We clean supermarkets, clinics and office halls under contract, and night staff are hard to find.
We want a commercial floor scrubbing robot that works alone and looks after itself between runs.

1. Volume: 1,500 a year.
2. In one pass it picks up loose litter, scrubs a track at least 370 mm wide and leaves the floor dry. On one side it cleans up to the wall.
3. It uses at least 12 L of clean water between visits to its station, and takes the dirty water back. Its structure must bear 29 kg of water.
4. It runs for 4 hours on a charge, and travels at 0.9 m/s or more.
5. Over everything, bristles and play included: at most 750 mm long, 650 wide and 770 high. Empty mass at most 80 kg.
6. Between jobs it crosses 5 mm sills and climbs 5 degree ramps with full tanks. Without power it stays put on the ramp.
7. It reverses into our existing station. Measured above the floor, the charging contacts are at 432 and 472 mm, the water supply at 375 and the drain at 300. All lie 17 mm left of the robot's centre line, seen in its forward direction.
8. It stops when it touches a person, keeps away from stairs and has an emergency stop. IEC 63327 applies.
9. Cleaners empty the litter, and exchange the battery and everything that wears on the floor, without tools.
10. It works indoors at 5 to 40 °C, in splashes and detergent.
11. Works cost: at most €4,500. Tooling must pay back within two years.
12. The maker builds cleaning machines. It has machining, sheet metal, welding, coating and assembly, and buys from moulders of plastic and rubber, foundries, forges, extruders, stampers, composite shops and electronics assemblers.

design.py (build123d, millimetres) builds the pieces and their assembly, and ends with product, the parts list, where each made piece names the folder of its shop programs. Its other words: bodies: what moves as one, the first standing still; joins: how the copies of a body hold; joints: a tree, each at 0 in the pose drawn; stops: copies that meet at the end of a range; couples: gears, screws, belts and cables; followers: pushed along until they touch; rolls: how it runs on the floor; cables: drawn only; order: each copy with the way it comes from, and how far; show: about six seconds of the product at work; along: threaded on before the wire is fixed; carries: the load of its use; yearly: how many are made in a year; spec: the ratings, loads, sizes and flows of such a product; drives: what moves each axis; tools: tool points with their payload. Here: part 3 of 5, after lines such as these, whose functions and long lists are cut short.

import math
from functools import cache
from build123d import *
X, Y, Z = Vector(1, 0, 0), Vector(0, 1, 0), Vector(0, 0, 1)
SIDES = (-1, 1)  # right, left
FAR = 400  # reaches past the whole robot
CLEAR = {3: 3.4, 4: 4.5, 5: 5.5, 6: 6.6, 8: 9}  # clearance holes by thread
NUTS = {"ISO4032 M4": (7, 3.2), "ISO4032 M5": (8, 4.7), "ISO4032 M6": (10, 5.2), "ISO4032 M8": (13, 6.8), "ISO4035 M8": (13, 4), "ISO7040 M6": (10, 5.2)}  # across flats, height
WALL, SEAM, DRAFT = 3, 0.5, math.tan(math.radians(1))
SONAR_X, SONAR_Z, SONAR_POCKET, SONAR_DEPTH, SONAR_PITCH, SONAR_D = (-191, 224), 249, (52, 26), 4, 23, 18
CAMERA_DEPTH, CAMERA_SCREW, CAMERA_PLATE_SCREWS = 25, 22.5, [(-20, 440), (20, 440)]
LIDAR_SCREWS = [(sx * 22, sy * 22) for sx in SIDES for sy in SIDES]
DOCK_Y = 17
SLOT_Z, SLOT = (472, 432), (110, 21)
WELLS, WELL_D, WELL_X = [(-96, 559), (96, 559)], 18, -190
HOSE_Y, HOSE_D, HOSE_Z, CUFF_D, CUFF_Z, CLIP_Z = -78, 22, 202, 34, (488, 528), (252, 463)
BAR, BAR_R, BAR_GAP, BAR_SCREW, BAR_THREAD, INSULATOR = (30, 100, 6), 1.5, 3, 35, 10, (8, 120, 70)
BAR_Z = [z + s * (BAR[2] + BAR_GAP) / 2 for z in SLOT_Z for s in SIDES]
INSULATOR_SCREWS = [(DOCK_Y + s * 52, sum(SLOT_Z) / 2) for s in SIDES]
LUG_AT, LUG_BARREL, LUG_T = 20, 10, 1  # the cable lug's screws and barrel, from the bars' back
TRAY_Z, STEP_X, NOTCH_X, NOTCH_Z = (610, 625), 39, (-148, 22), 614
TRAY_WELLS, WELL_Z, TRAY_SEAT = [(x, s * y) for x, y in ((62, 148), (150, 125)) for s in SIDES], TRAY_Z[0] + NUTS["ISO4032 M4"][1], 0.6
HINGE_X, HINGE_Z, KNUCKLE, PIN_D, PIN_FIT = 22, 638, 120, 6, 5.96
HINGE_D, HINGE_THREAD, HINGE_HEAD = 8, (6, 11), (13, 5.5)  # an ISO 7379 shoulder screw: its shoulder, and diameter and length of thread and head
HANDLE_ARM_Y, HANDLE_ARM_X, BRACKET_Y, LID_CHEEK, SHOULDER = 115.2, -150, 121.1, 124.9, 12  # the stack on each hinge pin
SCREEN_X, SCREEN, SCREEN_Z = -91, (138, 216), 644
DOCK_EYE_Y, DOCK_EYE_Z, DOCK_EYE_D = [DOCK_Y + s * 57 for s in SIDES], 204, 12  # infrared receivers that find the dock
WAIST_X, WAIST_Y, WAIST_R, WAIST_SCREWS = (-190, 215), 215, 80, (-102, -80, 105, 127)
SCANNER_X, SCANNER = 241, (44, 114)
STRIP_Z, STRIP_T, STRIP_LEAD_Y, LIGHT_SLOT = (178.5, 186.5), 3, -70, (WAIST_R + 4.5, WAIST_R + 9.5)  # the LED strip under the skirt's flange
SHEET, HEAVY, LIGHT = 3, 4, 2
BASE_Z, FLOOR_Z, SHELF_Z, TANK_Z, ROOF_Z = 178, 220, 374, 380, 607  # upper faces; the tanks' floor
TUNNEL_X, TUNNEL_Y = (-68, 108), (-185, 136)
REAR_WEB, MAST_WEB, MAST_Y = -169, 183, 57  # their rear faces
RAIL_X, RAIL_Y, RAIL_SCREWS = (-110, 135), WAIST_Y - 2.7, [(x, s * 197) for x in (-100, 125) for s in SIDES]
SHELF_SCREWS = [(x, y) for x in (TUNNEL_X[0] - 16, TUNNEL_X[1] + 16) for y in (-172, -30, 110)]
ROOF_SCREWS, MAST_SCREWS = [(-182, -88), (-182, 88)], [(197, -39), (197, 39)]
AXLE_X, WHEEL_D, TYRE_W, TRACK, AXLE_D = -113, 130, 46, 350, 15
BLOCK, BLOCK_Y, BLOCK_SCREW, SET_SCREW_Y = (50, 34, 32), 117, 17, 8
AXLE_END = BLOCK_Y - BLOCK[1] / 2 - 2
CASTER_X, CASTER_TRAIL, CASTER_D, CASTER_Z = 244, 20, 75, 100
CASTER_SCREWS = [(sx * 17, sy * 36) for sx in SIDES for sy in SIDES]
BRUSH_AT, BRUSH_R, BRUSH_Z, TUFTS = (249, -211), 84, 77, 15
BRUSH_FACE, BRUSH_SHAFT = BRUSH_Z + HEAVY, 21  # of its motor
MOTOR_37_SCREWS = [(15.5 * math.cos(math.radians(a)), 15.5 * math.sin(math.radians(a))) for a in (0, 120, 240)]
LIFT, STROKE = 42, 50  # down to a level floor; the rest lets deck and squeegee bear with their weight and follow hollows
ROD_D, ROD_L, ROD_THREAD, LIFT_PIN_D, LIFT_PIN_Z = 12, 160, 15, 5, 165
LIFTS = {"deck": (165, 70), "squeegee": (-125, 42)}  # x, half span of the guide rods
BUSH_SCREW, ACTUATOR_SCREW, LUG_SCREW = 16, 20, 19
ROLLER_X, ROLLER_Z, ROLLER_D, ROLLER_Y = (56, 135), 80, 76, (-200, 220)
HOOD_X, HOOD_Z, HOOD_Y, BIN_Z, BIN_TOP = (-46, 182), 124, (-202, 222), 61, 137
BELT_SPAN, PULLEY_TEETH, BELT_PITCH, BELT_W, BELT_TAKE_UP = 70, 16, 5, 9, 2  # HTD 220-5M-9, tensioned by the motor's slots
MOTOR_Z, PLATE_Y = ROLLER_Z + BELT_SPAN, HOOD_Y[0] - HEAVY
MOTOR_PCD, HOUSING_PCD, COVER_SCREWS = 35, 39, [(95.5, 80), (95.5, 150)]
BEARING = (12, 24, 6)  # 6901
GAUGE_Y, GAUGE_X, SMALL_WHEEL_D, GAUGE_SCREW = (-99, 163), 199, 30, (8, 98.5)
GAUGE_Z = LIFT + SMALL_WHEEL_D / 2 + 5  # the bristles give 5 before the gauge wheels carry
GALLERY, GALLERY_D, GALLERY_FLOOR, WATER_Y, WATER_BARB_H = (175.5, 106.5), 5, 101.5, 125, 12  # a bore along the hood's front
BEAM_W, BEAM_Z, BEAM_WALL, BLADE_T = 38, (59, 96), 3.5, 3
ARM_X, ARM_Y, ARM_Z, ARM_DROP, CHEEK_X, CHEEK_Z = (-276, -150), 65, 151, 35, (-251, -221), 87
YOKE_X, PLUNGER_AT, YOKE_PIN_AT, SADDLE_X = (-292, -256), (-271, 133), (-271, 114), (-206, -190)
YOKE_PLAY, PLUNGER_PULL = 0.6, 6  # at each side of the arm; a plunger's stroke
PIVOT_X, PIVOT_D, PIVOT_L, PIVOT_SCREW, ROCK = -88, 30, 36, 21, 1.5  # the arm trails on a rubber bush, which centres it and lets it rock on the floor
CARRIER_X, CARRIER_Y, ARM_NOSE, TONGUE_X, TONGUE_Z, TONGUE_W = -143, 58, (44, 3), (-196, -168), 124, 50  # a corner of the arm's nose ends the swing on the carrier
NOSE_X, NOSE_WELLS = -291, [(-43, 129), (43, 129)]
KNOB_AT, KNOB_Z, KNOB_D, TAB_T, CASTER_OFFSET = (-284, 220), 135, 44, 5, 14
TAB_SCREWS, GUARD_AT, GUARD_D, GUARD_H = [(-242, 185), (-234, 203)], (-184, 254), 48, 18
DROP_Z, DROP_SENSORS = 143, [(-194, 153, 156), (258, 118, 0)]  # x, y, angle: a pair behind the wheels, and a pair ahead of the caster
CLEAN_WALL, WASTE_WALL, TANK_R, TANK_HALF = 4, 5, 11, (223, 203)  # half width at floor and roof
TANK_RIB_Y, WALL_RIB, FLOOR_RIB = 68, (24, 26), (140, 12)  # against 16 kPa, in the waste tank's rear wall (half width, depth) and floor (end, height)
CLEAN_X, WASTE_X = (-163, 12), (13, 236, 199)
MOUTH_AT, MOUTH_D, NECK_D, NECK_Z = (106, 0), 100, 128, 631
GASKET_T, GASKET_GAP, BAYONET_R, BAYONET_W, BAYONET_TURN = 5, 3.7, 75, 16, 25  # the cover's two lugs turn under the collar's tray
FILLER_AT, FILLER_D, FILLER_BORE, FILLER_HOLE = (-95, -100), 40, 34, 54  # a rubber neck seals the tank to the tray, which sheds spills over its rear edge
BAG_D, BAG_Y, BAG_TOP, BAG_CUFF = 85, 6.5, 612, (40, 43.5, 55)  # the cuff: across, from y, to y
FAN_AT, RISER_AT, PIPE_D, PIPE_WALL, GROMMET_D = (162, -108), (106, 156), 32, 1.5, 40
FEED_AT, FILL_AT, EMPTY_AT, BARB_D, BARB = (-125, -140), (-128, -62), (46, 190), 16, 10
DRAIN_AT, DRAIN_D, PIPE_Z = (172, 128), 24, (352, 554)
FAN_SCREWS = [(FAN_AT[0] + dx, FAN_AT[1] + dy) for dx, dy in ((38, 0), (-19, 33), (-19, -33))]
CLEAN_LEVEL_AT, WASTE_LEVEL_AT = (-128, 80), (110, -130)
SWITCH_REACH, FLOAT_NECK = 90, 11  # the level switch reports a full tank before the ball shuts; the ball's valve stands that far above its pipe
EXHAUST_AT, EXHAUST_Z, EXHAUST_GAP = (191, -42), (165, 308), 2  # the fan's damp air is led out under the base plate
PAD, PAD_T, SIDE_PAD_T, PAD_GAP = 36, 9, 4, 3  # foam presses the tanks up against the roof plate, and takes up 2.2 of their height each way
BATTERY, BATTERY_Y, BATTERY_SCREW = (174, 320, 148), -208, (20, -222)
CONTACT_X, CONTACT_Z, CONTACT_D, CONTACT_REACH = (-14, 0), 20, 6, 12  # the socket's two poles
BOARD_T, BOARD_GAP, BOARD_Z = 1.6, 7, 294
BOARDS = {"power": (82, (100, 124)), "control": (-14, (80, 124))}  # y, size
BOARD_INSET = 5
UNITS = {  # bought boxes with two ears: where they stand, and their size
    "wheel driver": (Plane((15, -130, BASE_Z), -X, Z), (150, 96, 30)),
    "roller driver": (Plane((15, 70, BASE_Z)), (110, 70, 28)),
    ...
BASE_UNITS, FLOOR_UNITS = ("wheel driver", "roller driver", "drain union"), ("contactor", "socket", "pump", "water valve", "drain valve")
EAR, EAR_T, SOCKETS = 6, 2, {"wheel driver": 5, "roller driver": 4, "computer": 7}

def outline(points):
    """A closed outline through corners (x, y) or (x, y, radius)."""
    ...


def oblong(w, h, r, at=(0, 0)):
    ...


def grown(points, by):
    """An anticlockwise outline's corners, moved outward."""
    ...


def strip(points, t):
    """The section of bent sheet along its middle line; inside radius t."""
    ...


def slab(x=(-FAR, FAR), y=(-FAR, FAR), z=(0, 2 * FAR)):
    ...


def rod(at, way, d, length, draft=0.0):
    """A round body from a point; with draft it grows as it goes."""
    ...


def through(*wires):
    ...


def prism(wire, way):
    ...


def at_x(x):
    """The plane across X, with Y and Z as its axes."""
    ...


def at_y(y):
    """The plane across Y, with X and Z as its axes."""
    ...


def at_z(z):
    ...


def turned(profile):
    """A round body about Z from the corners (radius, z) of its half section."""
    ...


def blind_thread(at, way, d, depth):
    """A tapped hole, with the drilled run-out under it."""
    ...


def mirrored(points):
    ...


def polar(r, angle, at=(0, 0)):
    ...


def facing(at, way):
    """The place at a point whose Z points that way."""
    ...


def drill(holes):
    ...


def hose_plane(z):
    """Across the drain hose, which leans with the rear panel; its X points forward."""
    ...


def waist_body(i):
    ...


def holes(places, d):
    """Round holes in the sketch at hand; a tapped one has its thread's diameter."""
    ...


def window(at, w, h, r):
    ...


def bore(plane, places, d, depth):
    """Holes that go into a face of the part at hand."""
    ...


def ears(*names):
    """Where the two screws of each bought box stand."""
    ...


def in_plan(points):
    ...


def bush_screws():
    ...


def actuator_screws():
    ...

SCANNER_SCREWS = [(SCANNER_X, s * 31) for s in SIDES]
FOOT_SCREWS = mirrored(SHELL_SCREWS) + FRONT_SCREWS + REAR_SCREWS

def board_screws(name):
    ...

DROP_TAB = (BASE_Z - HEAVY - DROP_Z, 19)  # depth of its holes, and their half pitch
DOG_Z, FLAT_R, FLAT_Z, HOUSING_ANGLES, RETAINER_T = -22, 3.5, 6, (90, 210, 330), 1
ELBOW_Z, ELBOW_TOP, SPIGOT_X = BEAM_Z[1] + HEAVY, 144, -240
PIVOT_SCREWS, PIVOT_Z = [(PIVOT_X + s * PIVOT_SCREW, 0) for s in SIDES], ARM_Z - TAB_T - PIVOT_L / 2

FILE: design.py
def make_carrier():
    """Rides on the guide rods and carries the pivot"""
    x, span = LIFTS["squeegee"]
    right = [(CARRIER_X, -CARRIER_Y, 3), (x + 12, -CARRIER_Y, 8), (PIVOT_X + 16, -12, 10)]
    with BuildPart() as carrier:
        with BuildSketch(at_z(ARM_Z)):
            add(Face(outline(right + [(a, -b, r) for a, b, r in right[::-1]])))
            holes(mirrored([(x, span)]), CLEAR[6])
            holes(mirrored([(x, LUG_SCREW)]), 3)
            holes([(PIVOT_X, 0)], CLEAR[8])
            window((x, 0), 24, ROD_D + 2, 3)  # the actuator's rod and pin pass through
        extrude(amount=-TAB_T)
    return carrier.part


def make_arm_cover():
    with BuildPart() as cover:
        with BuildSketch(at_z(ARM_Z)):
            add(Face(outline([(SADDLE_X[0], -75, 2), (SADDLE_X[0], 75, 2), (-277, 75, 3), (-287, 0, 450), (-277, -75, 3)])))
        extrude(amount=SHEET)
    return cover.part


def make_arm_saddle():
    z, y, low = ARM_Z + SHEET / 2 + 0.1, ARM_Y + SHEET / 2 + 1.3, ARM_Z - ARM_DROP - 2
    with BuildPart() as saddle:
        with BuildSketch(at_x(SADDLE_X[0] + SEAM)):
            add(strip([(-y + 1.2, low), (-y + 1.2, z), (y - 1.2, z), (y - 1.2, low)], SHEET))
        extrude(amount=SADDLE_X[1] - SADDLE_X[0] - SEAM)
    return saddle.part


def nose_body(i):
    body = through(*(at_x(x) * oblong(2 * (ARM_Y - 4.5 - d), 2 * (50 - d), 7 - d, (0, ARM_Z - 51)) for x, d in ((ARM_X[0] - 4.5 + i, i), (NOSE_X + i, i + 0.3))))
    body = body.fillet(3.5 - i, body.edges().group_by(Axis.X)[0])
    return body.cut(*(rod((ARM_X[0] - LIGHT + i, y, z), -X, 17 + 2 * i, 20, 2 * DRAFT) for y, z in NOSE_WELLS))


def make_nose_cover():
    with BuildPart() as nose:
        add(nose_body(0))
        add(nose_body(LIGHT), mode=Mode.SUBTRACT)
        for y, z in NOSE_WELLS:
            add(rod((ARM_X[0], y, z), -X, 20.8, 6, 2 * DRAFT) - rod((ARM_X[0] - LIGHT, y, z), -X, 17, 20, 2 * DRAFT))
        add(slab(z=(0, ELBOW_Z + 5.5)), mode=Mode.SUBTRACT)
        bore(at_x(ARM_X[0]), NOSE_WELLS, CLEAR[3], LIGHT + 1)
    return nose.part


def make_caster_tab():
    """About the knob's axis, as it lies on the left; the right one is turned over."""
    a, b = (Vector(x - KNOB_AT[0], y - KNOB_AT[1]) for x, y in TAB_SCREWS)
    along, mid = (b - a).normalized(), (a + b) / 2
    ahead = along.cross(Z)
    corners = [(mid + ahead * 10 - along * 19, 4), (mid + ahead * 10 + along * 19, 4), (mid - ahead * 26 + along * 19, 10), (along * 11 - ahead * 11, 9), (-along * 11 - ahead * 11, 9), (mid - ahead * 26 - along * 19, 10)]
    with BuildPart() as tab:
        with BuildSketch():
            add(Face(outline([(p.X, p.Y, r) for p, r in corners])))
            holes([a, b], CLEAR[5])
            holes([(0, 0)], 8)
        extrude(amount=TAB_T)
    return tab.part


GUARD_ROLLER = [(6.1, 0), (GUARD_D / 2 - 1, 0), (GUARD_D / 2, 1), (GUARD_D / 2, GUARD_H - 2.5), (15, GUARD_H), (13.5, GUARD_H), (13.5, GUARD_H - 3.2), (6.1, GUARD_H - 3.2)]
GUARD_HUB = [(2.75, 0), (5.5, 0), (6, 0.5), (6, GUARD_H - 2), (13, GUARD_H - 2), (13, GUARD_H + 1), (5.6, GUARD_H + 1), (2.75, GUARD_H - 1.85)]


def make_guard_roller():
    with BuildPart() as roller:
        with BuildSketch(Plane.XZ):
            Polygon(*GUARD_ROLLER, align=None)
        revolve(axis=Axis.Z)
    return roller.part


def make_guard_hub():
    with BuildPart() as hub:
        with BuildSketch(Plane.XZ):
            Polygon(*GUARD_HUB, align=None)
        revolve(axis=Axis.Z)
    return hub.part


# ---------------------------------------------------------------- tanks and charging contacts

def tank_body(plan, i):
    """plan(half, share) gives the corners at the floor (0) and at the roof (1)."""
    top = ROOF_Z - SHEET
    rows = [(z, (z - TANK_Z) / (top - TANK_Z)) for z in (TANK_Z + i, top - i)]
    body = through(*(at_z(z) * outline(grown(plan(TANK_HALF[0] + (TANK_HALF[1] - TANK_HALF[0]) * f, f), -i)) for z, f in rows))
    return body.fillet(TANK_R - i, body.edges().group_by(Axis.Z)[0] + body.edges().group_by(Axis.Z)[-1])


def clean_tank_body(i):
    rear, front = CLEAN_X
    return tank_body(lambda half, f: [(rear + 2 * f, -half, 86), (front - 2 * f, -half, 16), (front - 2 * f, half, 16), (rear + 2 * f, half, 86)], i)


def floor_rib(y, i):
    """A round-topped ridge from the rear wall's groove; the water passes its end."""
    end, high = FLOOR_RIB
    at, r = Vector(end, y, TANK_Z - 1), high + 1 + i
    return rod(at, -X, 2 * r, end) + Solid.make_sphere(r, Plane(at, z_dir=X), 0, 90)


def waste_tank_body(i):
    def plan(half, f):
        rear, front, bay, y = WASTE_X[0] + 2 * f, WASTE_X[1] + (WASTE_X[2] - WASTE_X[1]) * f, MAST_WEB - PAD_GAP - 0.2 * f, MAST_Y + 3 + 2 * f
        right = [(rear, -half, 16), (front, -half, 116), (front, -y - 14, 14), (bay, -y + 2, 8)]
        right = [(rear, -TANK_RIB_Y + WALL_RIB[0], 13), (rear + WALL_RIB[1], -TANK_RIB_Y, 13), (rear, -TANK_RIB_Y - WALL_RIB[0], 13)] + right
        return right + [(x, -v, r) for x, v, r in right[::-1]]

    r, roof = NECK_D / 2 - i, ROOF_Z - SHEET - i
    flare = [(r + 0.4 * i, roof - 3), (r + 0.4 * i, roof - 0.1), (r - 0.45, roof + 0.55 * i)] if i else []  # the melt rounds the inside of the corner
    neck = turned([(0, ROOF_Z - 15), (r - 4, ROOF_Z - 15), (r - 0.4, ROOF_Z - 12), *flare, (r - 0.8, NECK_Z - i, 6.5 - i), (0, NECK_Z - i)])
    body, ribs = tank_body(plan, i), [floor_rib(s * TANK_RIB_Y, i) for s in SIDES]
    ribbed = body.cut(*ribs).solid()
    return ribbed.fillet(WASTE_WALL + 1 - i, new_edges(body, *ribs, combined=ribbed)) + Pos(*MOUTH_AT) * neck


def clean_tank_holes():
    return [((*FILLER_AT, ROOF_Z - SHEET), -Z, FILLER_D, 18), *(((*p, TANK_Z), Z, BARB_D, 12) for p in (FEED_AT, FILL_AT, CLEAN_LEVEL_AT))]


def waste_tank_holes():
    return [((*MOUTH_AT, NECK_Z), -Z, MOUTH_D, 40), ((*WASTE_LEVEL_AT, ROOF_Z - SHEET), -Z, BARB_D, 12), ((*DRAIN_AT, TANK_Z), Z, DRAIN_D, 14),
            ((*EMPTY_AT, TANK_Z), Z, BARB_D, 12), *(((*p, TANK_Z), Z, GROMMET_D, 18) for p in (FAN_AT, RISER_AT))]


def make_clean_tank():
    with BuildPart() as tank:
        add(clean_tank_body(0))
        add(clean_tank_body(CLEAN_WALL), mode=Mode.SUBTRACT)
        drill(clean_tank_holes())
    return tank.part


def make_waste_tank():
    with BuildPart() as tank:
        add(waste_tank_body(0))
        add(waste_tank_body(WASTE_WALL), mode=Mode.SUBTRACT)
        drill(waste_tank_holes())
    return tank.part


COVER_Z, COVER_CROWN = (TRAY_Z[1] - NECK_Z - 2 * WALL, GASKET_GAP + WALL), 8  # its rim and its top, from the top of the tank's neck


def tank_cover_body(i):
    r, (low, top) = NECK_D / 2 + 3 - i, COVER_Z
    return turned([(0, low - i), (r + 0.4, low - i), (r, top - i, 4 - i), (r - 26, top - i, 1 + i), (r - 27, top + COVER_CROWN - i, 4 - i), (0, top + COVER_CROWN - i)])

def make_tank_cover():
    """A bayonet cap; the fan's suction draws it further onto its gasket."""
    (low, top), w = COVER_Z, BAYONET_W / 2
    lug = outline([(-w, low), (w, low), (w, low + WALL), (0, low + WALL), (-w, low + WALL - 1.8)])  # its ramp leads as it is turned shut
    with BuildPart() as cover:
        add(tank_cover_body(0))
        for turn in (Rot(0, 0, 0), Rot(0, 0, 180)):
            add(turn * (prism(at_y(-NECK_D / 2) * lug, -Y * 20) & rod((0, 0, low), Z, 2 * BAYONET_R, WALL)))
            add(turn * through(*(at_z(z) * oblong(25 - d, 2.4 - d, 0.8, (50, 0)) for z, d in ((top - 1, 0), (top + COVER_CROWN, 0.3)))))  # grip
        add(tank_cover_body(WALL), mode=Mode.SUBTRACT)
    return cover.part


def make_cover_gasket():
    with BuildPart() as gasket:
        with BuildSketch():
            Circle(NECK_D / 2 - 2)
            Circle(MOUTH_D / 2 + 3.5, mode=Mode.SUBTRACT)
        extrude(amount=GASKET_T)
    return gasket.part


def foam_pad(t):
    with BuildPart() as pad:
        with BuildSketch():
            RectangleRounded(PAD, PAD, 5)
        extrude(amount=t)
    return pad.part


def make_tank_pad():
    return foam_pad(PAD_T)


def make_side_pad():
    return foam_pad(SIDE_PAD_T)


def pipe(length):
    with BuildPart() as part:
        with BuildSketch():
            Circle(PIPE_D / 2)
            Circle(PIPE_D / 2 - PIPE_WALL, mode=Mode.SUBTRACT)
        extrude(amount=length)
    return part.part


SPOUT_L = 93


def make_standpipe():
    return pipe(PIPE_Z[1] - PIPE_Z[0])


def make_exhaust_pipe():
    return pipe(EXHAUST_Z[1] - EXHAUST_Z[0])


def make_spout():
    return pipe(SPOUT_L)


def make_insulator():
    t, w, h = INSULATOR
    with BuildPart() as plate:
        with BuildSketch(at_x(REAR_WEB)):
            add(Face(oblong(w, h, 4, (DOCK_Y, sum(SLOT_Z) / 2))))
        extrude(amount=-t)
        bore(at_x(REAR_WEB), INSULATOR_SCREWS + [(DOCK_Y + s * BAR_SCREW, z) for z in BAR_Z for s in SIDES], CLEAR[3], t)
    return plate.part


def make_charging_bar():
    """Its back is X = 0."""
    deep, long, t = BAR
    with BuildPart() as bar:
        with BuildSketch(Plane.XZ):
            with Locations((-deep / 2, 0)):
                RectangleRounded(deep, t, BAR_R)
        extrude(amount=long / 2, both=True)
        add([blind_thread((0, s * BAR_SCREW, 0), -X, 3, BAR_THREAD) for s in SIDES], mode=Mode.SUBTRACT)
        add(blind_thread((-LUG_AT, long / 2, 0), -Y, 3, BAR_THREAD - 2), mode=Mode.SUBTRACT)
    return bar.part


def circuit_board(name):
    w, h = BOARDS[name][1]
    with BuildPart() as board:
        with BuildSketch():
            Rectangle(w, h)
            with GridLocations(w - 2 * BOARD_INSET, h - 2 * BOARD_INSET, 2, 2):
                Circle(1.6, mode=Mode.SUBTRACT)
        extrude(amount=BOARD_T)
    return board.part


def make_power_board():
    return circuit_board("power")


def make_control_board():
    return circuit_board("control")


# ---------------------------------------------------------------- bought parts, to their catalogue sizes

def hexagon(across, low, high):
    return prism(at_z(low) * outline([polar(across / math.sqrt(3), a) for a in range(0, 360, 60)]), Z * (high - low))


def stack(*steps):
    """A round body about Z from steps (diameter, from z, to z)."""
    return turned([(0, steps[0][1]), *(p for d, low, high in steps for p in ((d / 2, low), (d / 2, high))), (0, steps[-1][2])])


@cache
def screw(name):
    """A screw or nut. The face that bears on the work is Z = 0; a countersunk screw's top."""
    kind, size = name.split()
    if name in NUTS:
        (across, high), d = NUTS[name], int(size[1:])
        insert = [stack((across - 1, high, high + 1.8))] * (kind == "ISO7040")
        return sum(insert, hexagon(across, 0, high)) - stack((d, 0, 2 * high))
    d, length = map(float, size.lstrip("M").split("x"))
    if kind == "ISO4026":
        return stack((d, -length, 0)) - hexagon(d / 2, -2, 0)
    if kind == "SEMS":  # a hexagon head on a captive washer
        return stack((d, 1 - length, 0), (3 * d, 0, 1)) + hexagon(1.75 * d, 1, 1 + 0.7 * d)
    r, h = {"ISO4762": (0.75 * d + 0.5, d), "ISO7380": (min(0.95 * d, 5.25), 0.55 * d), "TAPPING": (4, 3.2), "ISO10642": (1.12 * d, 0)}[kind]
    head = {"ISO4762": [(d / 2, 0), (r, 0), (r, h)], "ISO10642": [(d / 2, d / 2 - r), (r, 0)]}.get(kind, [(d / 2, 0), (r, 0), (r, h * 0.25), (r * 0.8, h * 0.7), (r * 0.42, h)])
    return turned([(0, -length), (d / 2 - 0.4, -length), (d / 2, 0.4 - length), *head, (0, h)]) - hexagon(d * 0.6, h - d * 0.4, h)


def sleeve(outside, inside, low, high):
    return turned([(inside / 2, low), (outside / 2, low), (outside / 2, high), (inside / 2, high)])


def spring_pin(d, length):
    return sleeve(d, 0.6 * d, 0, length) - slab((-0.2, 0.2), (0, d), (0, length))


def top_hat(hole, bore, flange=3, deep=8):
    """A rubber seal or bush as moulded: the hole squeezes its wall by up to a sixth. Its flange lies on Z = 0."""
    r = hole / 2 + min((hole - bore) / 10, 0.7)
    return turned([(bore / 2, -deep), (hole / 2 - 0.5, -deep), (r, 2 - deep), (r, 0), (hole / 2 + flange, 0), (hole / 2 + flange, 2), (bore / 2 + 1.2, 2), (bore / 2, 0.5)])


def make_edge_trim():
    """Along Y, over the shelf's edge, which looks toward -X."""
    return slab((-1.2, 5), (-18, 18), (-SHEET - 1.2, 1.2)) - slab((0, 6), z=(-SHEET, 0))


def make_led_strip():
    return (waist_body(-STRIP_T) - waist_body(0) - slab((0, FAR), (-SCANNER[1] / 2 - 3, SCANNER[1] / 2 + 3))) & slab(z=STRIP_Z)


def make_cable_lug():
    """On the ends of two charging bars, about the middle of their backs."""
    pitch = BAR[2] + BAR_GAP
    with BuildPart() as lug:
        add(prism(at_y(0) * oblong(18, pitch + 8, 2, (4.5 - LUG_AT, 0)), Y * LUG_T))
        add(rod((-LUG_BARREL, 0, 0), Y, 6, 10))
        drill([((-LUG_BARREL, 10, 0), -Y, 4, 8), *(((-LUG_AT, 0, s * pitch / 2), Y, CLEAR[3], LUG_T) for s in SIDES)])
    return lug.part


def make_hub_stator():
    """About the axle, Z toward the outside of the robot; the flat looks along -Y. Its brake lies inside the outer cover"""
    inner = AXLE_END - TRACK / 2
    with BuildPart() as stator:
        add(stack((AXLE_D - 0.02, inner, -41), (19, -41, -38.5), (AXLE_D, -38.5, -15), (92, -15, 15), (AXLE_D, 15, 17), (64, 17, 27), (AXLE_D, 27, 30)))
        add(slab(y=(-10, 1 - AXLE_D / 2), z=(inner, -42)), mode=Mode.SUBTRACT)
    return stator.part


def make_hub_rotor():
    r = WHEEL_D / 2 - 11
    with BuildPart() as rotor:
        add(turned([(AXLE_D / 2 + 0.05, -38), (32, -38, 3), (r - 2, -28, 2), (r, -TYRE_W / 2), (r, TYRE_W / 2), (r - 2, 28, 2), (32, 38, 3), (0, 38), (0, 31), (AXLE_D / 2 + 0.05, 31),
                    (AXLE_D / 2 + 0.05, 28), (33, 28), (33, 16), (47, 16), (47, -16), (AXLE_D / 2 + 0.05, -16)]))
        with Locations(at_z(28)):  # screws of the side cover
            with PolarLocations(44, 3):
                Cylinder(4, 10, align=(Align.CENTER, Align.CENTER, Align.MIN), mode=Mode.SUBTRACT)
                Cylinder(3, 2.5, align=(Align.CENTER, Align.CENTER, Align.MIN))
    return rotor.part


def make_tyre():
    r, w = WHEEL_D / 2, TYRE_W / 2
    return turned([(r - 11, -w), (r, -w, 4), (r, w, 4), (r - 11, w)])


def make_caster_plate():
    with BuildPart() as plate:
        with BuildSketch():
            RectangleRounded(52, 86, 6)
            holes(CASTER_SCREWS, CLEAR[6])
        extrude(amount=-3)
        add(stack((12, -16, -8), (40, -8, -3)))
    return plate.part


def make_caster_fork():
    axle = CASTER_D / 2 - CASTER_Z
    cheek = outline([(20, -12), (-24, -12), (-CASTER_TRAIL - 14, axle - 13, 10), (-CASTER_TRAIL + 12, axle - 13, 10)])
    with BuildPart() as fork:
        add(sleeve(42, 12.1, -16, -8))
        add(slab((-24, 20), (-29, 29), (-19, -16.2)) + sleeve(40, 14, -17, -15))
        for y in (29, -26):
            add(prism(at_y(y) * cheek, -Y * 3) - slab(z=(-16.2, 0)))
        add(rod((-CASTER_TRAIL, -30, axle), Y, 8, 60))
    return fork.part


def make_caster_wheels():
    r = CASTER_D / 2
    return turned([(4.05, -25.5), (r, -25.5, 11), (r, -1, 11), (8, -1), (8, 1), (r, 1, 11), (r, 25.5, 11), (4.05, 25.5)])


def make_small_wheel():
    r = SMALL_WHEEL_D / 2
    return turned([(2.05, -7), (r, -7, 2), (r, 7, 2), (2.05, 7)])


def small_fork(cheek):
    """Two cheeks and a pin about a small wheel's axle, which is the Y axis."""
    return prism(at_y(9.5) * outline(cheek), -Y * 2).fuse(prism(at_y(-7.5) * outline(cheek), -Y * 2), rod((0, -10.3, 0), Y, 4, 20.6))


FORK_TOP = 28  # above the axle


def make_swivel_fork():
    x = CASTER_OFFSET
    with BuildPart() as fork:
        add(small_fork([(-7, -7, 6), (5, -7, 6), (x + 12, FORK_TOP - 12), (x + 12, FORK_TOP), (-7, FORK_TOP)]))
        add(slab((-7, x + 12), (-9.5, 9.5), (FORK_TOP - 2.5, FORK_TOP)) + slab((x + 10, x + 12), (-9.5, 9.5), (FORK_TOP - 12, FORK_TOP)))
        drill([((x, 0, FORK_TOP), -Z, 6.1, 2.5)])
    return fork.part


STEM_Z, KNOB_PIN_Z = LIFT + SMALL_WHEEL_D / 2 + FORK_TOP, KNOB_Z - 21


def make_swivel_stem():
    with BuildPart() as stem:
        add(stack((11, -4.6, -2.6), (6, -2.6, 0), (8, 0, 41)))
        add(hexagon(12, 0, 5))
        drill([((-5, 0, KNOB_PIN_Z - STEM_Z), X, 3, 10)])
    return stem.part


def make_star_knob():
    """Z = 0 is its top."""
    r = KNOB_D / 2
    with BuildPart() as knob:
        add(turned([(4, -24), (9, -24), (r, -16, 5), (r, -3, 5), (9, 0), (8, -1), (8, -9), (4, -9)]))
        with PolarLocations(r + 7.5, 5, 36):
            Cylinder(12, 60, mode=Mode.SUBTRACT)
        drill([((-r, 0, KNOB_PIN_Z - KNOB_Z), X, 3, 2 * r)])
    return knob.part


def make_gauge_fork():
    back, top = HOOD_X[1] - GAUGE_X, GAUGE_SCREW[1] - GAUGE_Z
    with BuildPart() as fork:
        add(small_fork([(-6, -7, 5), (8, -7, 6), (8, 10), (back + 2, top - 8), (back, top - 8), (back, 20)]))
        add(slab((back, back + 2), (-14, 14), (20, top + 8)))
        with BuildSketch(at_x(back)):  # set as the bristles wear
            with Locations([(s * GAUGE_SCREW[0], top) for s in SIDES]):
                SlotCenterToCenter(5, CLEAR[4], rotation=90)
        extrude(amount=2, mode=Mode.SUBTRACT)
    return fork.part


def make_plunger():
    """Z = 0 is the face that it is screwed against."""
    with BuildPart() as plunger:
        add(stack((8, -8, 0), (12, 0, 11), (9, 11, 23)))
        add(hexagon(13, 0, 3))
        Hole(2.5)
    return plunger.part


def make_plunger_pin():
    return turned([(0, -13), (1.7, -13), (2.48, -12), (2.48, 23), (4.5, 23), (10, 24), (10, 30, 2), (0, 31)])


def make_pivot_bush():
    """About its middle; the flange lies on the arm's tongue."""
    with BuildPart() as bush:
        with BuildSketch(at_z(TONGUE_Z - PIVOT_Z)):
            RectangleRounded(2 * PIVOT_SCREW + 14, PIVOT_D + 6, 12)
            holes([(s * PIVOT_SCREW, 0) for s in SIDES], CLEAR[5])
        extrude(amount=SHEET)
        Cylinder(PIVOT_D / 2, PIVOT_L - 6)
        Hole(8.03)
    return bush.part


def make_hinge_pin():
    """ISO 7379; Z = 0 is the end of its shoulder."""
    (d, length), (head, high) = HINGE_THREAD, HINGE_HEAD
    return stack((d, -length, 0), (HINGE_D - 0.03, 0, SHOULDER), (head, SHOULDER, SHOULDER + high)) - hexagon(4, SHOULDER + 2.2, SHOULDER + high + 1)


def make_thumb_screw():
    """Four hold the blade holder, and one the side brush; low, to leave room for fingers under the plungers."""
    return turned([(0, -12), (2, -12), (2, 0), (8, 0), (8, 3.5, 0.5), (0, 3.5)])


def make_deck_screw():
    """Two of them free the idler plate, and with it the rollers."""
    return turned([(0, -12), (2.5, -12), (2.5, 0), (10, 0), (10, 4, 0.5), (0, 4)])


def make_battery_screw():
    return turned([(0, -12), (2.5, -12), (2.5, 0), (5, 0), (5, 6), (8, 6), (8, 12, 1), (0, 12)])


def make_bush():
    with BuildPart() as bush:
        with BuildSketch():
            RectangleRounded(42, 27, 10)
            holes([(s * BUSH_SCREW, 0) for s in SIDES], CLEAR[4])
        extrude(amount=6)
        Cylinder(10.5, 57, align=(Align.CENTER, Align.CENTER, Align.MIN))
        Hole(ROD_D / 2 + 0.02)
    return bush.part


ACTUATOR_H, PISTON_Z = 110, STROKE + 10  # the piston's underside, drawn in


def make_actuator_case():
    """Stands on the base plate; its motor lies toward +X."""
    with BuildPart() as case:
        add(prism(oblong(2 * ACTUATOR_SCREW + 12, 28, 6), Z * 6))
        add(rod((0, 0, 0), Z, 26, 90))
        add(prism(at_z(ACTUATOR_H - 22) * oblong(60, 32, 15, (14.5, 0)), Z * 22))
        add(rod((29, 0, 46), Z, 28, 44))
        add(stack((ROD_D + 0.1, 0, PISTON_Z - STROKE), (20, PISTON_Z - STROKE, PISTON_Z + 10)), mode=Mode.SUBTRACT)
        drill([((s * ACTUATOR_SCREW, 0, 0), Z, 4, 6) for s in SIDES])
    return case.part


def make_actuator_rod():
    pin = LIFT_PIN_Z - BASE_Z
    with BuildPart() as part:
        add(stack((ROD_D, pin - 6, PISTON_Z), (19.9, PISTON_Z, PISTON_Z + 10)))
        drill([((-7, 0, pin), X, LIFT_PIN_D, 14)])
    return part.part


def gearmotor(d, length, pilot, shaft, screws, thread):
    """Its face is Z = 0, its body below."""
    with BuildPart() as case:
        add(stack((d - 8, -length, 4 - length), (d - 1, 4 - length, -length * 0.42), (d, -length * 0.42, 0), (pilot, 0, 2)))
        drill([((0, 0, 2), -Z, shaft + 0.06, 14), *(((*p, 0), -Z, thread, 8) for p in screws)])
    return case.part


MOTOR_L, BRUSH_MOTOR_L = 112, 66
MOTOR_42_SCREWS = [polar(MOTOR_PCD / 2, a) for a in (0, 90, 180, 270)]


def make_roller_motor():
    return gearmotor(42, MOTOR_L, 25, 8, MOTOR_42_SCREWS, 4)


def make_roller_motor_shaft():
    return stack((7.98, -12, 24)) - slab((FLAT_R, 10), z=(8, 25))


def make_brush_motor():
    return gearmotor(37, BRUSH_MOTOR_L, 12, 8, MOTOR_37_SCREWS, 3)


def make_brush_motor_shaft():
    return stack((7.98, -12, BRUSH_SHAFT)) - slab((FLAT_R, 10), z=(10, BRUSH_SHAFT + 1)) - rod((0, 0, BRUSH_SHAFT), -Z, 4, 12)


PITCH_R = PULLEY_TEETH * BELT_PITCH / (2 * math.pi)


def make_pulley(flanged=True):
    """HTD 5M; Z = 0 is the end of its hub. The motor's has no flanges, so that the belt slides on."""
    with BuildPart() as pulley:
        with BuildSketch(at_z(4.5)):
            Circle(PITCH_R - 0.57)
            with PolarLocations(PITCH_R - 1.1, PULLEY_TEETH, 180 / PULLEY_TEETH):
                Circle(1.6, mode=Mode.SUBTRACT)
        extrude(amount=BELT_W + 2)
        add(stack((15, 0, 4.5)))
        if flanged:
            add([stack((30, z, z + 1)) for z in (3.5, BELT_W + 6.5)])
        drill([((0, 0, 0), Z, 8, 20), ((0, 0, 10), X, 4, 20), ((0, 0, 10), Y, 4, 20)])
    return pulley.part


def make_belt():
    with BuildPart() as belt:
        with BuildSketch():
            with Locations((0, BELT_SPAN / 2)):
                SlotCenterToCenter(BELT_SPAN, 2 * PITCH_R + 2.2, rotation=90)
                SlotCenterToCenter(BELT_SPAN, 2 * PITCH_R - 1.14, rotation=90, mode=Mode.SUBTRACT)
        extrude(amount=BELT_W)
    return belt.part


def make_roller():
    """Z as for its drive shaft: a slot takes the dog, the far end a 6901 bearing."""
    near, far = (PLATE_Y - y for y in ROLLER_Y)
    with BuildPart() as roller:
        with BuildSketch(at_z(near)):
            Circle(22)
            for angle in range(0, 360, 30):  # rows of tufts
                add(Face(outline([polar(21, angle - 7), polar(ROLLER_D / 2, angle - 9), polar(ROLLER_D / 2, angle), polar(ROLLER_D / 2, angle + 9), polar(21, angle + 7)])))
        extrude(amount=far - near)
        add([stack((12.1, -42, -14), (34, -14, near)), slab((-13, 13), (-2.05, 2.05), (DOG_Z - 3, near)), stack((BEARING[1] - 0.06, far, far + BEARING[2]), (20, far + BEARING[2], far + 12))], mode=Mode.SUBTRACT)
    return roller.part


def make_side_brush():
    hub = BRUSH_Z - 5
    with BuildPart() as brush:
        add(turned([(0, hub - 19), (24, hub - 19, 3), (29, hub - 6, 2), (29, hub, 1), (0, hub)]))
        for k in range(TUFTS):
            root, tip = (Vector(*polar(r, 4 + k * 360 / TUFTS), z) for r, z in ((20, hub - 13), (BRUSH_R, 0)))
            ends = (Plane(at, Z.cross(tip), tip - root) * Wire([Edge.make_ellipse(wide, thick)]) for at, wide, thick in ((root, 2.6, 2.5), (tip, 7.5, 3)))  # the tufts splay flat
            add(through(*ends) & slab())
        add(rod((0, 0, BRUSH_FACE - BRUSH_SHAFT), Z, 8.05, 20) - slab((FLAT_R + 0.03, 10), z=(0, hub - 1)), mode=Mode.SUBTRACT)
        drill([((0, 0, hub - 19), Z, CLEAR[4], 8), ((0, 0, hub - 19), Z, 9, 3)])
    return brush.part


def make_lidar():
    with BuildPart() as lidar:
        with BuildSketch():
            RectangleRounded(56, 56, 9)
        extrude(amount=6)
        add(turned([(0, 6), (25.5, 6), (25.5, 25), (23.5, 26), (23, 37), (18, 41), (0, 41)]))
        bore(at_z(41), [(0, 0)], 4, 0.5)
        bore(at_z(6), LIDAR_SCREWS, CLEAR[3], 6)
        bore(at_z(6), LIDAR_SCREWS, 6.2, 2)
    return lidar.part


def make_scanner():
    with BuildPart() as scanner:
        add(prism(oblong(*SCANNER, 5), Z * 4))
        add(stack((42, 4, 15), (38, 15, 36)))
        for s in SIDES:  # guard posts, each with a status lamp
            add(prism(Pos(8, s * 47) * oblong(20, 19, 4), Z * 38))
            add(rod((17, s * 47, 24), X, 9, 2.5))
        bore(at_z(4), [(0, y) for _, y in SCANNER_SCREWS], CLEAR[4], 4)
    return scanner.part


def make_camera():
    """Its back is Z = 0."""
    with BuildPart() as camera:
        with BuildSketch():
            SlotOverall(90, 25)
        extrude(amount=CAMERA_DEPTH)
        bore(at_z(CAMERA_DEPTH), [(-18, 0), (22, 0)], 8, 1)
        drill([((s * CAMERA_SCREW, 0, 0), Z, 3, 6) for s in SIDES])
    return camera.part


def make_sonar():
    """Z = 0 is the face that is bonded behind its pocket."""
    with BuildPart() as sonar:
        with BuildSketch():
            SlotOverall(48, 24)
        extrude(amount=-12)
        with GridLocations(SONAR_PITCH, 0, 2, 1):
            add(turned([(0, 0), (SONAR_D / 2, 0), (SONAR_D / 2, 6.5), (SONAR_D / 2 - 1.5, 6.5), (SONAR_D / 2 - 2, 5), (0, 5)]))
    return sonar.part


def make_drop_sensor():
    with BuildPart() as sensor:
        with BuildSketch():
            SlotOverall(2 * DROP_TAB[1] + 12, 12)
            holes([(s * DROP_TAB[1], 0) for s in SIDES], CLEAR[3])
        extrude(amount=3)
        add(prism(oblong(31, 24, 3, (0, 2)), Z * 15))
        add([rod((s * 7, -10, 9), -Y, 7, 1.5) for s in SIDES])  # its two lenses look down
    return sensor.part


def make_dock_eye():
    """Z = 0 is the waist ring's inner face, to which it is bonded."""
    return turned([(0, -8), (DOCK_EYE_D / 2 + 2, -8), (DOCK_EYE_D / 2 + 2, 0), (DOCK_EYE_D / 2, 0), (DOCK_EYE_D / 2, 2.5), (3, 1.5), (0, 2.5)])


def make_screen():
    with BuildPart() as screen:
        add(prism(oblong(SCREEN[0] + 10, SCREEN[1] + 10, 3), -Z * 6))
        add(prism(at_z(-6) * oblong(90, 120, 4), -Z * 10))
    return screen.part


def make_stop_button():
    return turned([(0, -24), (9.5, -24), (9.5, -9), (11, -9), (11, 0), (13, 0), (13, 2), (15, 2), (15, 15, 2), (0, 16)])


def make_stop_nut():
    return sleeve(26, 22, -3, 0)


def make_battery():
    w, long, h = BATTERY
    x = sum(TUNNEL_X) / 2
    with BuildPart() as battery:
        add(prism(at_y(BATTERY_Y) * oblong(w, h, 5, (x, FLOOR_Z + h / 2)), Y * long))
        add(prism(at_z(FLOOR_Z) * oblong(40, 46, 5, (x, BATTERY_Y)), Z * 3))
        add(prism(at_z(290) * oblong(96, 44, 12, (x, BATTERY_Y)), Z * 14) - prism(at_z(290) * oblong(80, 30, 6, (x, BATTERY_Y)), Z * 14))  # handle
        add(rod((x, BATTERY_Y, 345), -Y, 20, 4))  # main switch
        bore(at_z(FLOOR_Z + 3), [BATTERY_SCREW], CLEAR[5], 3)
        drill([((x + pole, BATTERY_Y + long, FLOOR_Z + CONTACT_Z), -Y, CONTACT_D, CONTACT_REACH + 2) for pole in CONTACT_X])
    return battery.part


def boxed(name, *shapes):
    """A bought unit on a foot with two ears."""
    long, wide, _ = UNITS[name][1]
    with BuildPart() as unit:
        add(prism(oblong(long + 4 * EAR, min(wide, 24), 3), Z * EAR_T))
        add(list(shapes))
        bore(at_z(EAR_T), [(s * (long / 2 + EAR), 0) for s in SIDES], CLEAR[3], EAR_T)
    return unit.part


def socket_places(name):
    count = SOCKETS[name]
    return [(k - (count - 1) / 2) * (UNITS[name][1][0] - 8) / count for k in range(count)]


def finned(name):
    """A case with cooling fins, and its sockets along one side."""
    long, wide, high = UNITS[name][1]
    fins = [slab((-long / 2, long / 2), (y - 1, y + 1), (0, high)) for y in range(-wide // 2 + 4, wide // 2 - 2, 8)]
    sockets = [slab((x - 5.5, x + 5.5), (-wide / 2 - 3, 0), (high / 2 - 9, high / 2 + 1)) for x in socket_places(name)]
    return boxed(name, prism(oblong(long, wide, 2), Z * (high - 8)), *fins, *sockets)


def make_contactor():
    long, wide, high = UNITS["contactor"][1]
    return boxed("contactor", prism(oblong(long, wide, 6), Z * (high - 8)), *(rod((s * 10, 0, 0), Z, 6, high) for s in SIDES))


def make_socket():
    long, wide, high = UNITS["socket"][1]
    return boxed("socket", prism(oblong(long, wide, 2), Z * high).cut(*(rod((x, -wide / 2, CONTACT_Z), Y, CONTACT_D, wide) for x in CONTACT_X)))


def make_socket_contact():
    return turned([(0, -CONTACT_REACH), (CONTACT_D / 2, -CONTACT_REACH, 2), (CONTACT_D / 2, UNITS["socket"][1][1]), (0, UNITS["socket"][1][1])])


UNION_SOCKET, UNION_BARB = 16, 18  # lengths


def make_drain_union():
    """The drain hose is pushed into its seal and grab ring from outside; the tank's hose is clamped on its barb before the floor plate goes on."""
    long, wide, high = UNITS["drain union"][1]
    mouth, barb = Vector(0, wide / 2, HOSE_Z - BASE_Z), HOSE_D - 4
    body = slab((-long / 2, long / 2), (-wide / 2, wide / 2), (0, high)) + rod(mouth, -Y, barb, wide + UNION_BARB)
    return boxed("drain union", body.cut(rod(mouth, -Y, HOSE_D - 0.4, UNION_SOCKET), rod(mouth, -Y, HOSE_D + 1, 1, -0.8), rod(mouth, -Y, barb - 3, wide + UNION_BARB)))


def make_pump():
    long, wide, high = UNITS["pump"][1]
    return boxed("pump", rod((-long / 2, 0, high / 2 - 3), X, wide - 6, long * 0.6), slab((0, long / 2), (-wide / 2, wide / 2), (0, high - 8)), *(rod((30, s * 12, 0), Z, d, high) for s, d in zip(SIDES, (BARB, 6))))


def valve(name, port):
    long, wide, high = UNITS[name][1]
    return boxed(name, slab((-long / 4, long / 4), (-wide / 2, wide / 2), (0, high)), rod((-long / 2, 0, port / 2 + 6), X, port, long))


def make_fan():
    """Z = 0 is the shelf's underside; it hangs on three rubber mounts, and a grommet in its inlet takes the standpipe."""
    with BuildPart() as fan:
        add(turned([(0, -92), (26, -92, 5), (30, -52), (48, -48, 3), (48, -8, 5), (GROMMET_D / 2, -8), (GROMMET_D / 2, -22), (0, -22)]))
        knee = Vector(EXHAUST_AT[0] - FAN_AT[0], EXHAUST_AT[1] - FAN_AT[1], -32)  # of its outlet
        spigot = knee.Z + SHELF_Z - SHEET - EXHAUST_Z[1] - EXHAUST_GAP
        add([rod(knee, -Y, 28, knee.Y), Solid.make_sphere(16.5, Plane(knee)), rod(knee, -Z, PIPE_D, spigot)])
        for x, y in FAN_SCREWS:
            add(sleeve(10, 4, -9, 0).translate((x - FAN_AT[0], y - FAN_AT[1])))
    return fan.part


def bulkhead(barb):
    """A barbed stub in its seal; Z = 0 is the outside of the tank."""
    r = barb / 2
    return turned([(r - 1.5, -8), (r, -8), (r, 2), (r + 2, 2), (r + 2, 3.5), (r, 3.5), (r, 11), (r + 0.6, 11), (r, 15), (r + 0.6, 15), (r - 0.4, 20), (r - 1.5, 20)])


def make_port_coupling():
    with BuildPart() as coupling:
        add(stack((14, -13.2, -1.5), (BARB_D + 5, -1.5, 0), (BARB_D, 0, 10), (12, 10, 13)))
        add(rod((0, 0, -7.5), X, BARB, 24))
        drill([((0, 0, 13), -Z, 8, 24.5), ((24, 0, -7.5), -X, 7, 24)])
    return coupling.part


def make_water_barb():
    with BuildPart() as barb:
        add(turned([(0, -9), (3, -9), (3, 7), (3.4, 7), (2.7, WATER_BARB_H), (0, WATER_BARB_H)]))
        add(hexagon(10, 0, 4))
        Hole(1.75)
    return barb.part


def make_level_switch():
    return stack((14, -SWITCH_REACH, 22 - SWITCH_REACH), (7, 22 - SWITCH_REACH, -8), (10, -8, 2), (BARB_D, 2, 5))


def make_level_sender():
    return stack((7, -200, -42), (14, -42, -20), (7, -20, -8), (10, -8, 2), (BARB_D - 1, 2, 5))


FILLER_TOP = TRAY_Z[0] + 2  # of the neck's flange


def make_filler_neck():
    """Z = 0 is the tank's roof."""
    r, bore_r, top = FILLER_D / 2, FILLER_BORE / 2, FILLER_TOP - ROOF_Z + SHEET
    flange = FILLER_HOLE / 2 + 5
    return turned([(bore_r, -8), (r - 0.5, -8), (r + 0.6, -6), (r + 0.6, 0), (r + 3, 0), (r + 3, top - 2), (flange, top - 2), (flange, top), (bore_r, top)])


def make_filler_plug():
    r = FILLER_BORE / 2
    with BuildPart() as plug:
        add(turned([(r - 3, -8), (r - 0.5, -8), (r + 0.4, -6), (r + 0.4, 0), (r + 5, 0), (r + 5, 4, 1), (0, 4), (0, 2), (r - 3, 2)]))
        add(prism(at_z(2) * oblong(36, 22, 10, (r + 16, 0)), Z * 2))  # pull tab
    return plug.part


FLOAT_REACH, FLOAT_D, FLOAT_Z, FLOAT_RISE, FLOAT_TURN = 42, 30, -35, 30, -25


def make_float_valve():
    """A return bend whose inlet looks down into a cage; it shuts with about 12 of the tank's 15 L taken. Z = 0 is the top of its neck."""
    socket = -FLOAT_NECK - 8
    with BuildPart() as valve:
        with BuildSketch(at_z(4)):
            with Locations((-FLOAT_REACH / 2, 0)):
                SlotCenterToCenter(FLOAT_REACH, 39)
        extrude(amount=26)
        add([rod((0, 0, socket), Z, 38, 5 - socket), rod((-FLOAT_REACH, 0, 5), -Z, 38, 57)])
        with BuildSketch(at_z(6)):
            with Locations((-FLOAT_REACH / 2, 0)):
                SlotCenterToCenter(FLOAT_REACH, 35)
        extrude(amount=22, mode=Mode.SUBTRACT)
        drill([((0, 0, socket), Z, PIPE_D + 0.1, 8), ((0, 0, -FLOAT_NECK), Z, 28, FLOAT_NECK + 6), ((-FLOAT_REACH, 0, 4), Z, 24, 2), ((-FLOAT_REACH, 0, 4), -Z, 34, 4 - FLOAT_Z + FLOAT_D / 2)])
        with Locations((-FLOAT_REACH, 0, -24)):
            with PolarLocations(17, 6):
                Box(6, 12, 48, mode=Mode.SUBTRACT)
    return valve.part


def make_float_ball():
    with BuildPart() as ball:
        Sphere(FLOAT_D / 2)
    return ball.part


def make_float_filter():
    """An open-cell sock over the float's cage, ahead of the fan; Z as for the valve."""
    return turned([(0, -55), (22, -55, 3), (22, 3), (18.3, 3), (18.3, -52), (0, -52)])


ELBOW_RISE = 17


def make_pipe_elbow():
    """Z = 0 is the top of its standpipe; it pours along -Y."""
    with BuildPart() as elbow:
        add([rod((0, 0, -8), Z, 37, ELBOW_RISE + 8), rod((0, 0, ELBOW_RISE), -Y, 36.6, 29), Solid.make_sphere(19, Plane((0, 0, ELBOW_RISE)))])
        drill([((0, 0, -8), Z, PIPE_D + 0.1, 8), ((0, 0, 0), Z, 27, ELBOW_RISE + 6), ((0, -29, ELBOW_RISE), Y, PIPE_D + 0.1, 9), ((0, -21, ELBOW_RISE), Y, 26, 21)])
    return elbow.part


def make_dust_bag():
    """A shut bag that stands on the tank's floor and is pushed onto the spout by its cuff; a loop lifts it out. Soft, it fills out to 3 L"""
    r, low = BAG_D / 2, TANK_Z + WASTE_WALL
    with BuildPart() as bag:
        add(turned([(0, low), (r, low, 12), (r, BAG_TOP, 8), (0, BAG_TOP)]))
        add(turned([(0, low + 1), (r - 1, low + 1, 11), (r - 1, BAG_TOP - 1, 7), (0, BAG_TOP - 1)]), mode=Mode.SUBTRACT)
        add(prism(at_y(6) * strip([(-18, BAG_TOP - 0.5), (-12, BAG_TOP + 14), (12, BAG_TOP + 14), (18, BAG_TOP - 0.5)], 1).outer_wire(), -Y * 12))
        drill([((0, 20, PIPE_Z[1] + ELBOW_RISE), Y, BAG_CUFF[0], 30)])
        for z in (430, 475, 520):  # its mesh panels
            with Locations((0, 0, z)):
                with PolarLocations(r - 1, 12):
                    Box(10, 12, 36, mode=Mode.SUBTRACT)
    return bag.part


def make_drain_hose():
    low, top = hose_plane(HOSE_Z).origin, hose_plane(CUFF_Z[0])
    root = on_unit("drain union", (0, UNITS["drain union"][1][1] / 2 - UNION_SOCKET, HOSE_Z - BASE_Z), Y)[0]
    with BuildPart() as hose:
        with BuildLine() as path:
            FilletPolyline(root, low, top.origin, radius=30)
        with BuildSketch(Plane(root, z_dir=X)):
            Circle(HOSE_D / 2)
            Circle(HOSE_D / 2 - 2, mode=Mode.SUBTRACT)
        sweep(path=path.wire())
        add(top * turned([(HOSE_D / 2 - 2, 0), (CUFF_D / 2 - 2, 0), (CUFF_D / 2 - 2, 4), (CUFF_D / 2 - 1, 5), (CUFF_D / 2 - 1, 36), (HOSE_D / 2 - 2, 36)]))
    return hose.part


def make_hose_cap():
    """A tight plug on a strap, whose ring lies round the cuff. The hose is pinched shut and lowered before it is pulled."""
    with BuildPart() as cap:
        add(stack((HOSE_D - 3.4, 22, 36), (CUFF_D, 36, CUFF_Z[1] - CUFF_Z[0] + 1)))
        add(sleeve(CUFF_D + 4, CUFF_D - 3.9, 1, 3.5))
        with BuildSketch(Plane.XZ):
            with Locations((-CUFF_D / 2 + 1, 20.5)):
                Circle(19.5)
                Circle(17.5, mode=Mode.SUBTRACT)
                Rectangle(30, 50, align=(Align.MIN, Align.CENTER), mode=Mode.SUBTRACT)
        extrude(amount=3.5, both=True)
    return cap.part

def make_hose_clip():
    """Z = 0 is the floor of the groove."""
    r = HOSE_D / 2
    with BuildPart() as clip:
        with BuildSketch(Plane.XZ):
            with Locations((0, r + 5)):
                Circle(r + 2.5)
                Circle(r, mode=Mode.SUBTRACT)
            Polygon((0, r), (21, 2 * r + 10), (-21, 2 * r + 10), align=None, mode=Mode.SUBTRACT)
            for s in SIDES:  # flared lips
                add(Face(outline([(s * 10.4, r + 9.5), (s * 12.6, r + 8.5), (s * 18, r + 19, 1), (s * 16, r + 20.5, 1)])))
        extrude(amount=9, both=True)
        add(turned([(0, -8), (2, -8), (2.9, -4), (2.9, -WALL - 0.1), (2.45, -WALL - 0.1), (2.45, 0), (3, 0), (3, 3.5), (0, 3.5)]))  # split, barbed stem
        add(slab((-0.8, 0.8), z=(-8, 2)), mode=Mode.SUBTRACT)
    return clip.part


# ---------------------------------------------------------------- where the copies stand

def on_drive_plate(x, z, out=0.0):
    """Its Z points out of the deck's right side."""
    return at_y(PLATE_Y).location * Pos(x, z, out)


def hub(side):
    return Plane((AXLE_X, side * TRACK / 2, WHEEL_D / 2), X * -side, Y * side).location


def hung_tab(x, y, out):
    return Plane((x, y, BASE_Z - HEAVY), out.cross(Z), -Z).location


def drop_planes():
    """Rear right, rear left, front right, front left."""
    return [Plane((x, s * y, DROP_Z), polar(1, s * angle + 90), polar(1, s * angle)) for x, y, angle in DROP_SENSORS for s in SIDES]


def dock_eyes():
    return [Plane((WAIST_X[0] + 2.55, y, DOCK_EYE_Z), Y, -X) for y in DOCK_EYE_Y]


def trailing(side, z, back=0.0):
    """On the axis of a squeegee caster, or behind it."""
    return Vector(KNOB_AT[0] - back, side * KNOB_AT[1], z)


def rising(places, z):
    return [facing((x, y, z), Z) for x, y in places]


def hanging(places, z):
    return [facing((x, y, z), -Z) for x, y in places]


def sideways(places, y, way):
    return [facing((x, y, z), Y * way) for x, z in places]


def across(places, x, way):
    return [facing((x, y, z), X * way) for y, z in places]


SWIVEL_AXLE_Z, UNDER_BASE, BOARD_X = LIFT + SMALL_WHEEL_D / 2, BASE_Z - HEAVY, TUNNEL_X[1] + SHEET + BOARD_GAP
FLOAT_VALVE_Z = PIPE_Z[1] + FLOAT_NECK
FLOAT_AT = Vector(*polar(-FLOAT_REACH, FLOAT_TURN, FAN_AT), FLOAT_VALVE_Z + FLOAT_Z)
BOARD_SCREWS = board_screws("power") + board_screws("control")
PULLEYS = [(x, z) for z in (ROLLER_Z, MOTOR_Z) for x in ROLLER_X]
BLOCK_SCREWS, CASTER_BOLTS = [(AXLE_X + a * BLOCK_SCREW, s * BLOCK_Y) for a in SIDES for s in SIDES], [(CASTER_X + x, y) for x, y in CASTER_SCREWS]
BAR_BACK, BAR_END, CAMERA_X, YOKE_Y = REAR_WEB - INSULATOR[0], DOCK_Y + BAR[1] / 2, MAST_WEB + SHEET + LIGHT, ARM_Y + YOKE_PLAY + HEAVY
WELD_NUTS = [  # what they are welded to, size, places
    *((f"Side rail-{k}", "ISO4032 M5", hanging([p for p in RAIL_SCREWS if p[1] * s > 0], FLOOR_Z - 2 * SHEET)) for k, s in enumerate(SIDES, 1)),
    *((f"Side rail-{k}", "ISO4032 M4", sideways([(x, HOSE_Z) for x in WAIST_SCREWS], s * (RAIL_Y - SHEET), -s)) for k, s in enumerate(SIDES, 1)),
    ("Floor plate-1", "ISO4032 M4", rising(FOOT_SCREWS, FLOOR_Z)),
    ("Floor plate-1", "ISO4032 M5", hanging([BATTERY_SCREW], FLOOR_Z - SHEET)),
    ("Rear wall-1", "ISO4032 M5", hanging(SHELF_SCREWS[:3], SHELF_Z - 2 * SHEET)),
    ("Front wall-1", "ISO4032 M5", hanging(SHELF_SCREWS[3:], SHELF_Z - 2 * SHEET)),
    ("Rear upright-1", "ISO4032 M5", hanging(ROOF_SCREWS, ROOF_Z - 2 * SHEET)),
    ("Rear upright-1", "ISO4032 M5", across(WELLS, REAR_WEB, -1)),
    ("Mast-1", "ISO4032 M5", hanging(MAST_SCREWS, ROOF_Z - 2 * SHEET)),
    ("Roof plate-1", "ISO4032 M4", rising(TRAY_WELLS, ROOF_Z)),
    ("Carrier-1", "ISO4032 M8", rising([(PIVOT_X, 0)], ARM_Z)),
    *((f"Caster tab-{k}", "ISO4035 M8", [facing(trailing(s, BEAM_Z[1] + TAB_T), Z)]) for k, s in enumerate(SIDES, 1)),  # welded on a threaded mandrel, in step with the tapped hole
    *(("Yoke-1", "ISO4035 M8", sideways([PLUNGER_AT], s * YOKE_Y, s)) for s in SIDES),  # likewise
    *((f"Handle arm-{k}", "ISO4032 M6", sideways([(HINGE_X, HINGE_Z)], s * (HANDLE_ARM_Y - SHEET / 2), -s)) for k, s in enumerate(SIDES, 1)),  # likewise
]
# Machine screws without a lock nut have a dry nylon patch, since liquid threadlocker cracks PC-ABS; on plastic they are tightened to 15 MPa under head or washer
FASTENERS = {  # what they hold: size, places
    **{k: (size, places) for k, (_, size, places) in enumerate(WELD_NUTS)},
    "axle blocks": ("ISO4762 M6x45", hanging(BLOCK_SCREWS, (WHEEL_D - BLOCK[2]) / 2)),
    "axle block nuts": ("ISO7040 M6", rising(BLOCK_SCREWS, (WHEEL_D + BLOCK[2]) / 2 + HEAVY)),
    "axles": ("ISO4026 M6x8", hanging([(AXLE_X, s * BLOCK_Y + a * SET_SCREW_Y) for a in SIDES for s in SIDES], (WHEEL_D - AXLE_D) / 2 + 1 - 8)),
    "caster": ("ISO7380 M6x16", hanging(CASTER_BOLTS, CASTER_Z - 3)),
    "caster nuts": ("ISO7040 M6", rising(CASTER_BOLTS, CASTER_Z + HEAVY)),
    "bushes": ("ISO7380 M4x10", rising(bush_screws(), BASE_Z + 6)),
    "actuators": ("ISO7380 M4x10", hanging(actuator_screws(), UNDER_BASE)),
    "drivers": ("ISO7380 M3x6", rising(in_plan(ears(*BASE_UNITS)), BASE_Z + EAR_T)),
    "scanner": ("ISO7380 M4x8", rising(SCANNER_SCREWS, BASE_Z + 4)),
    "brush motor": ("ISO7380 M3x8", hanging([(BRUSH_AT[0] + x, BRUSH_AT[1] + y) for x, y in MOTOR_37_SCREWS], BRUSH_Z)),
    **{f"drop sensor {k}": ("ISO7380 M3x6", [facing(plane.from_local_coords((a * DROP_TAB[1], 0, 3)), plane.z_dir) for a in SIDES]) for k, plane in enumerate(drop_planes(), 1)},
    **{f"waist {s}": ("ISO7380 M4x10", sideways([(x, HOSE_Z) for x in WAIST_SCREWS], s * WAIST_Y, s)) for s in SIDES},
    "rails": ("ISO7380 M5x12", rising(RAIL_SCREWS, FLOOR_Z)),
    "floor units": ("ISO7380 M3x6", rising(in_plan(ears(*FLOOR_UNITS)), FLOOR_Z + EAR_T)),
    "computer": ("ISO7380 M3x5", [facing(p - X * EAR_T, -X) for p in ears("computer")]),
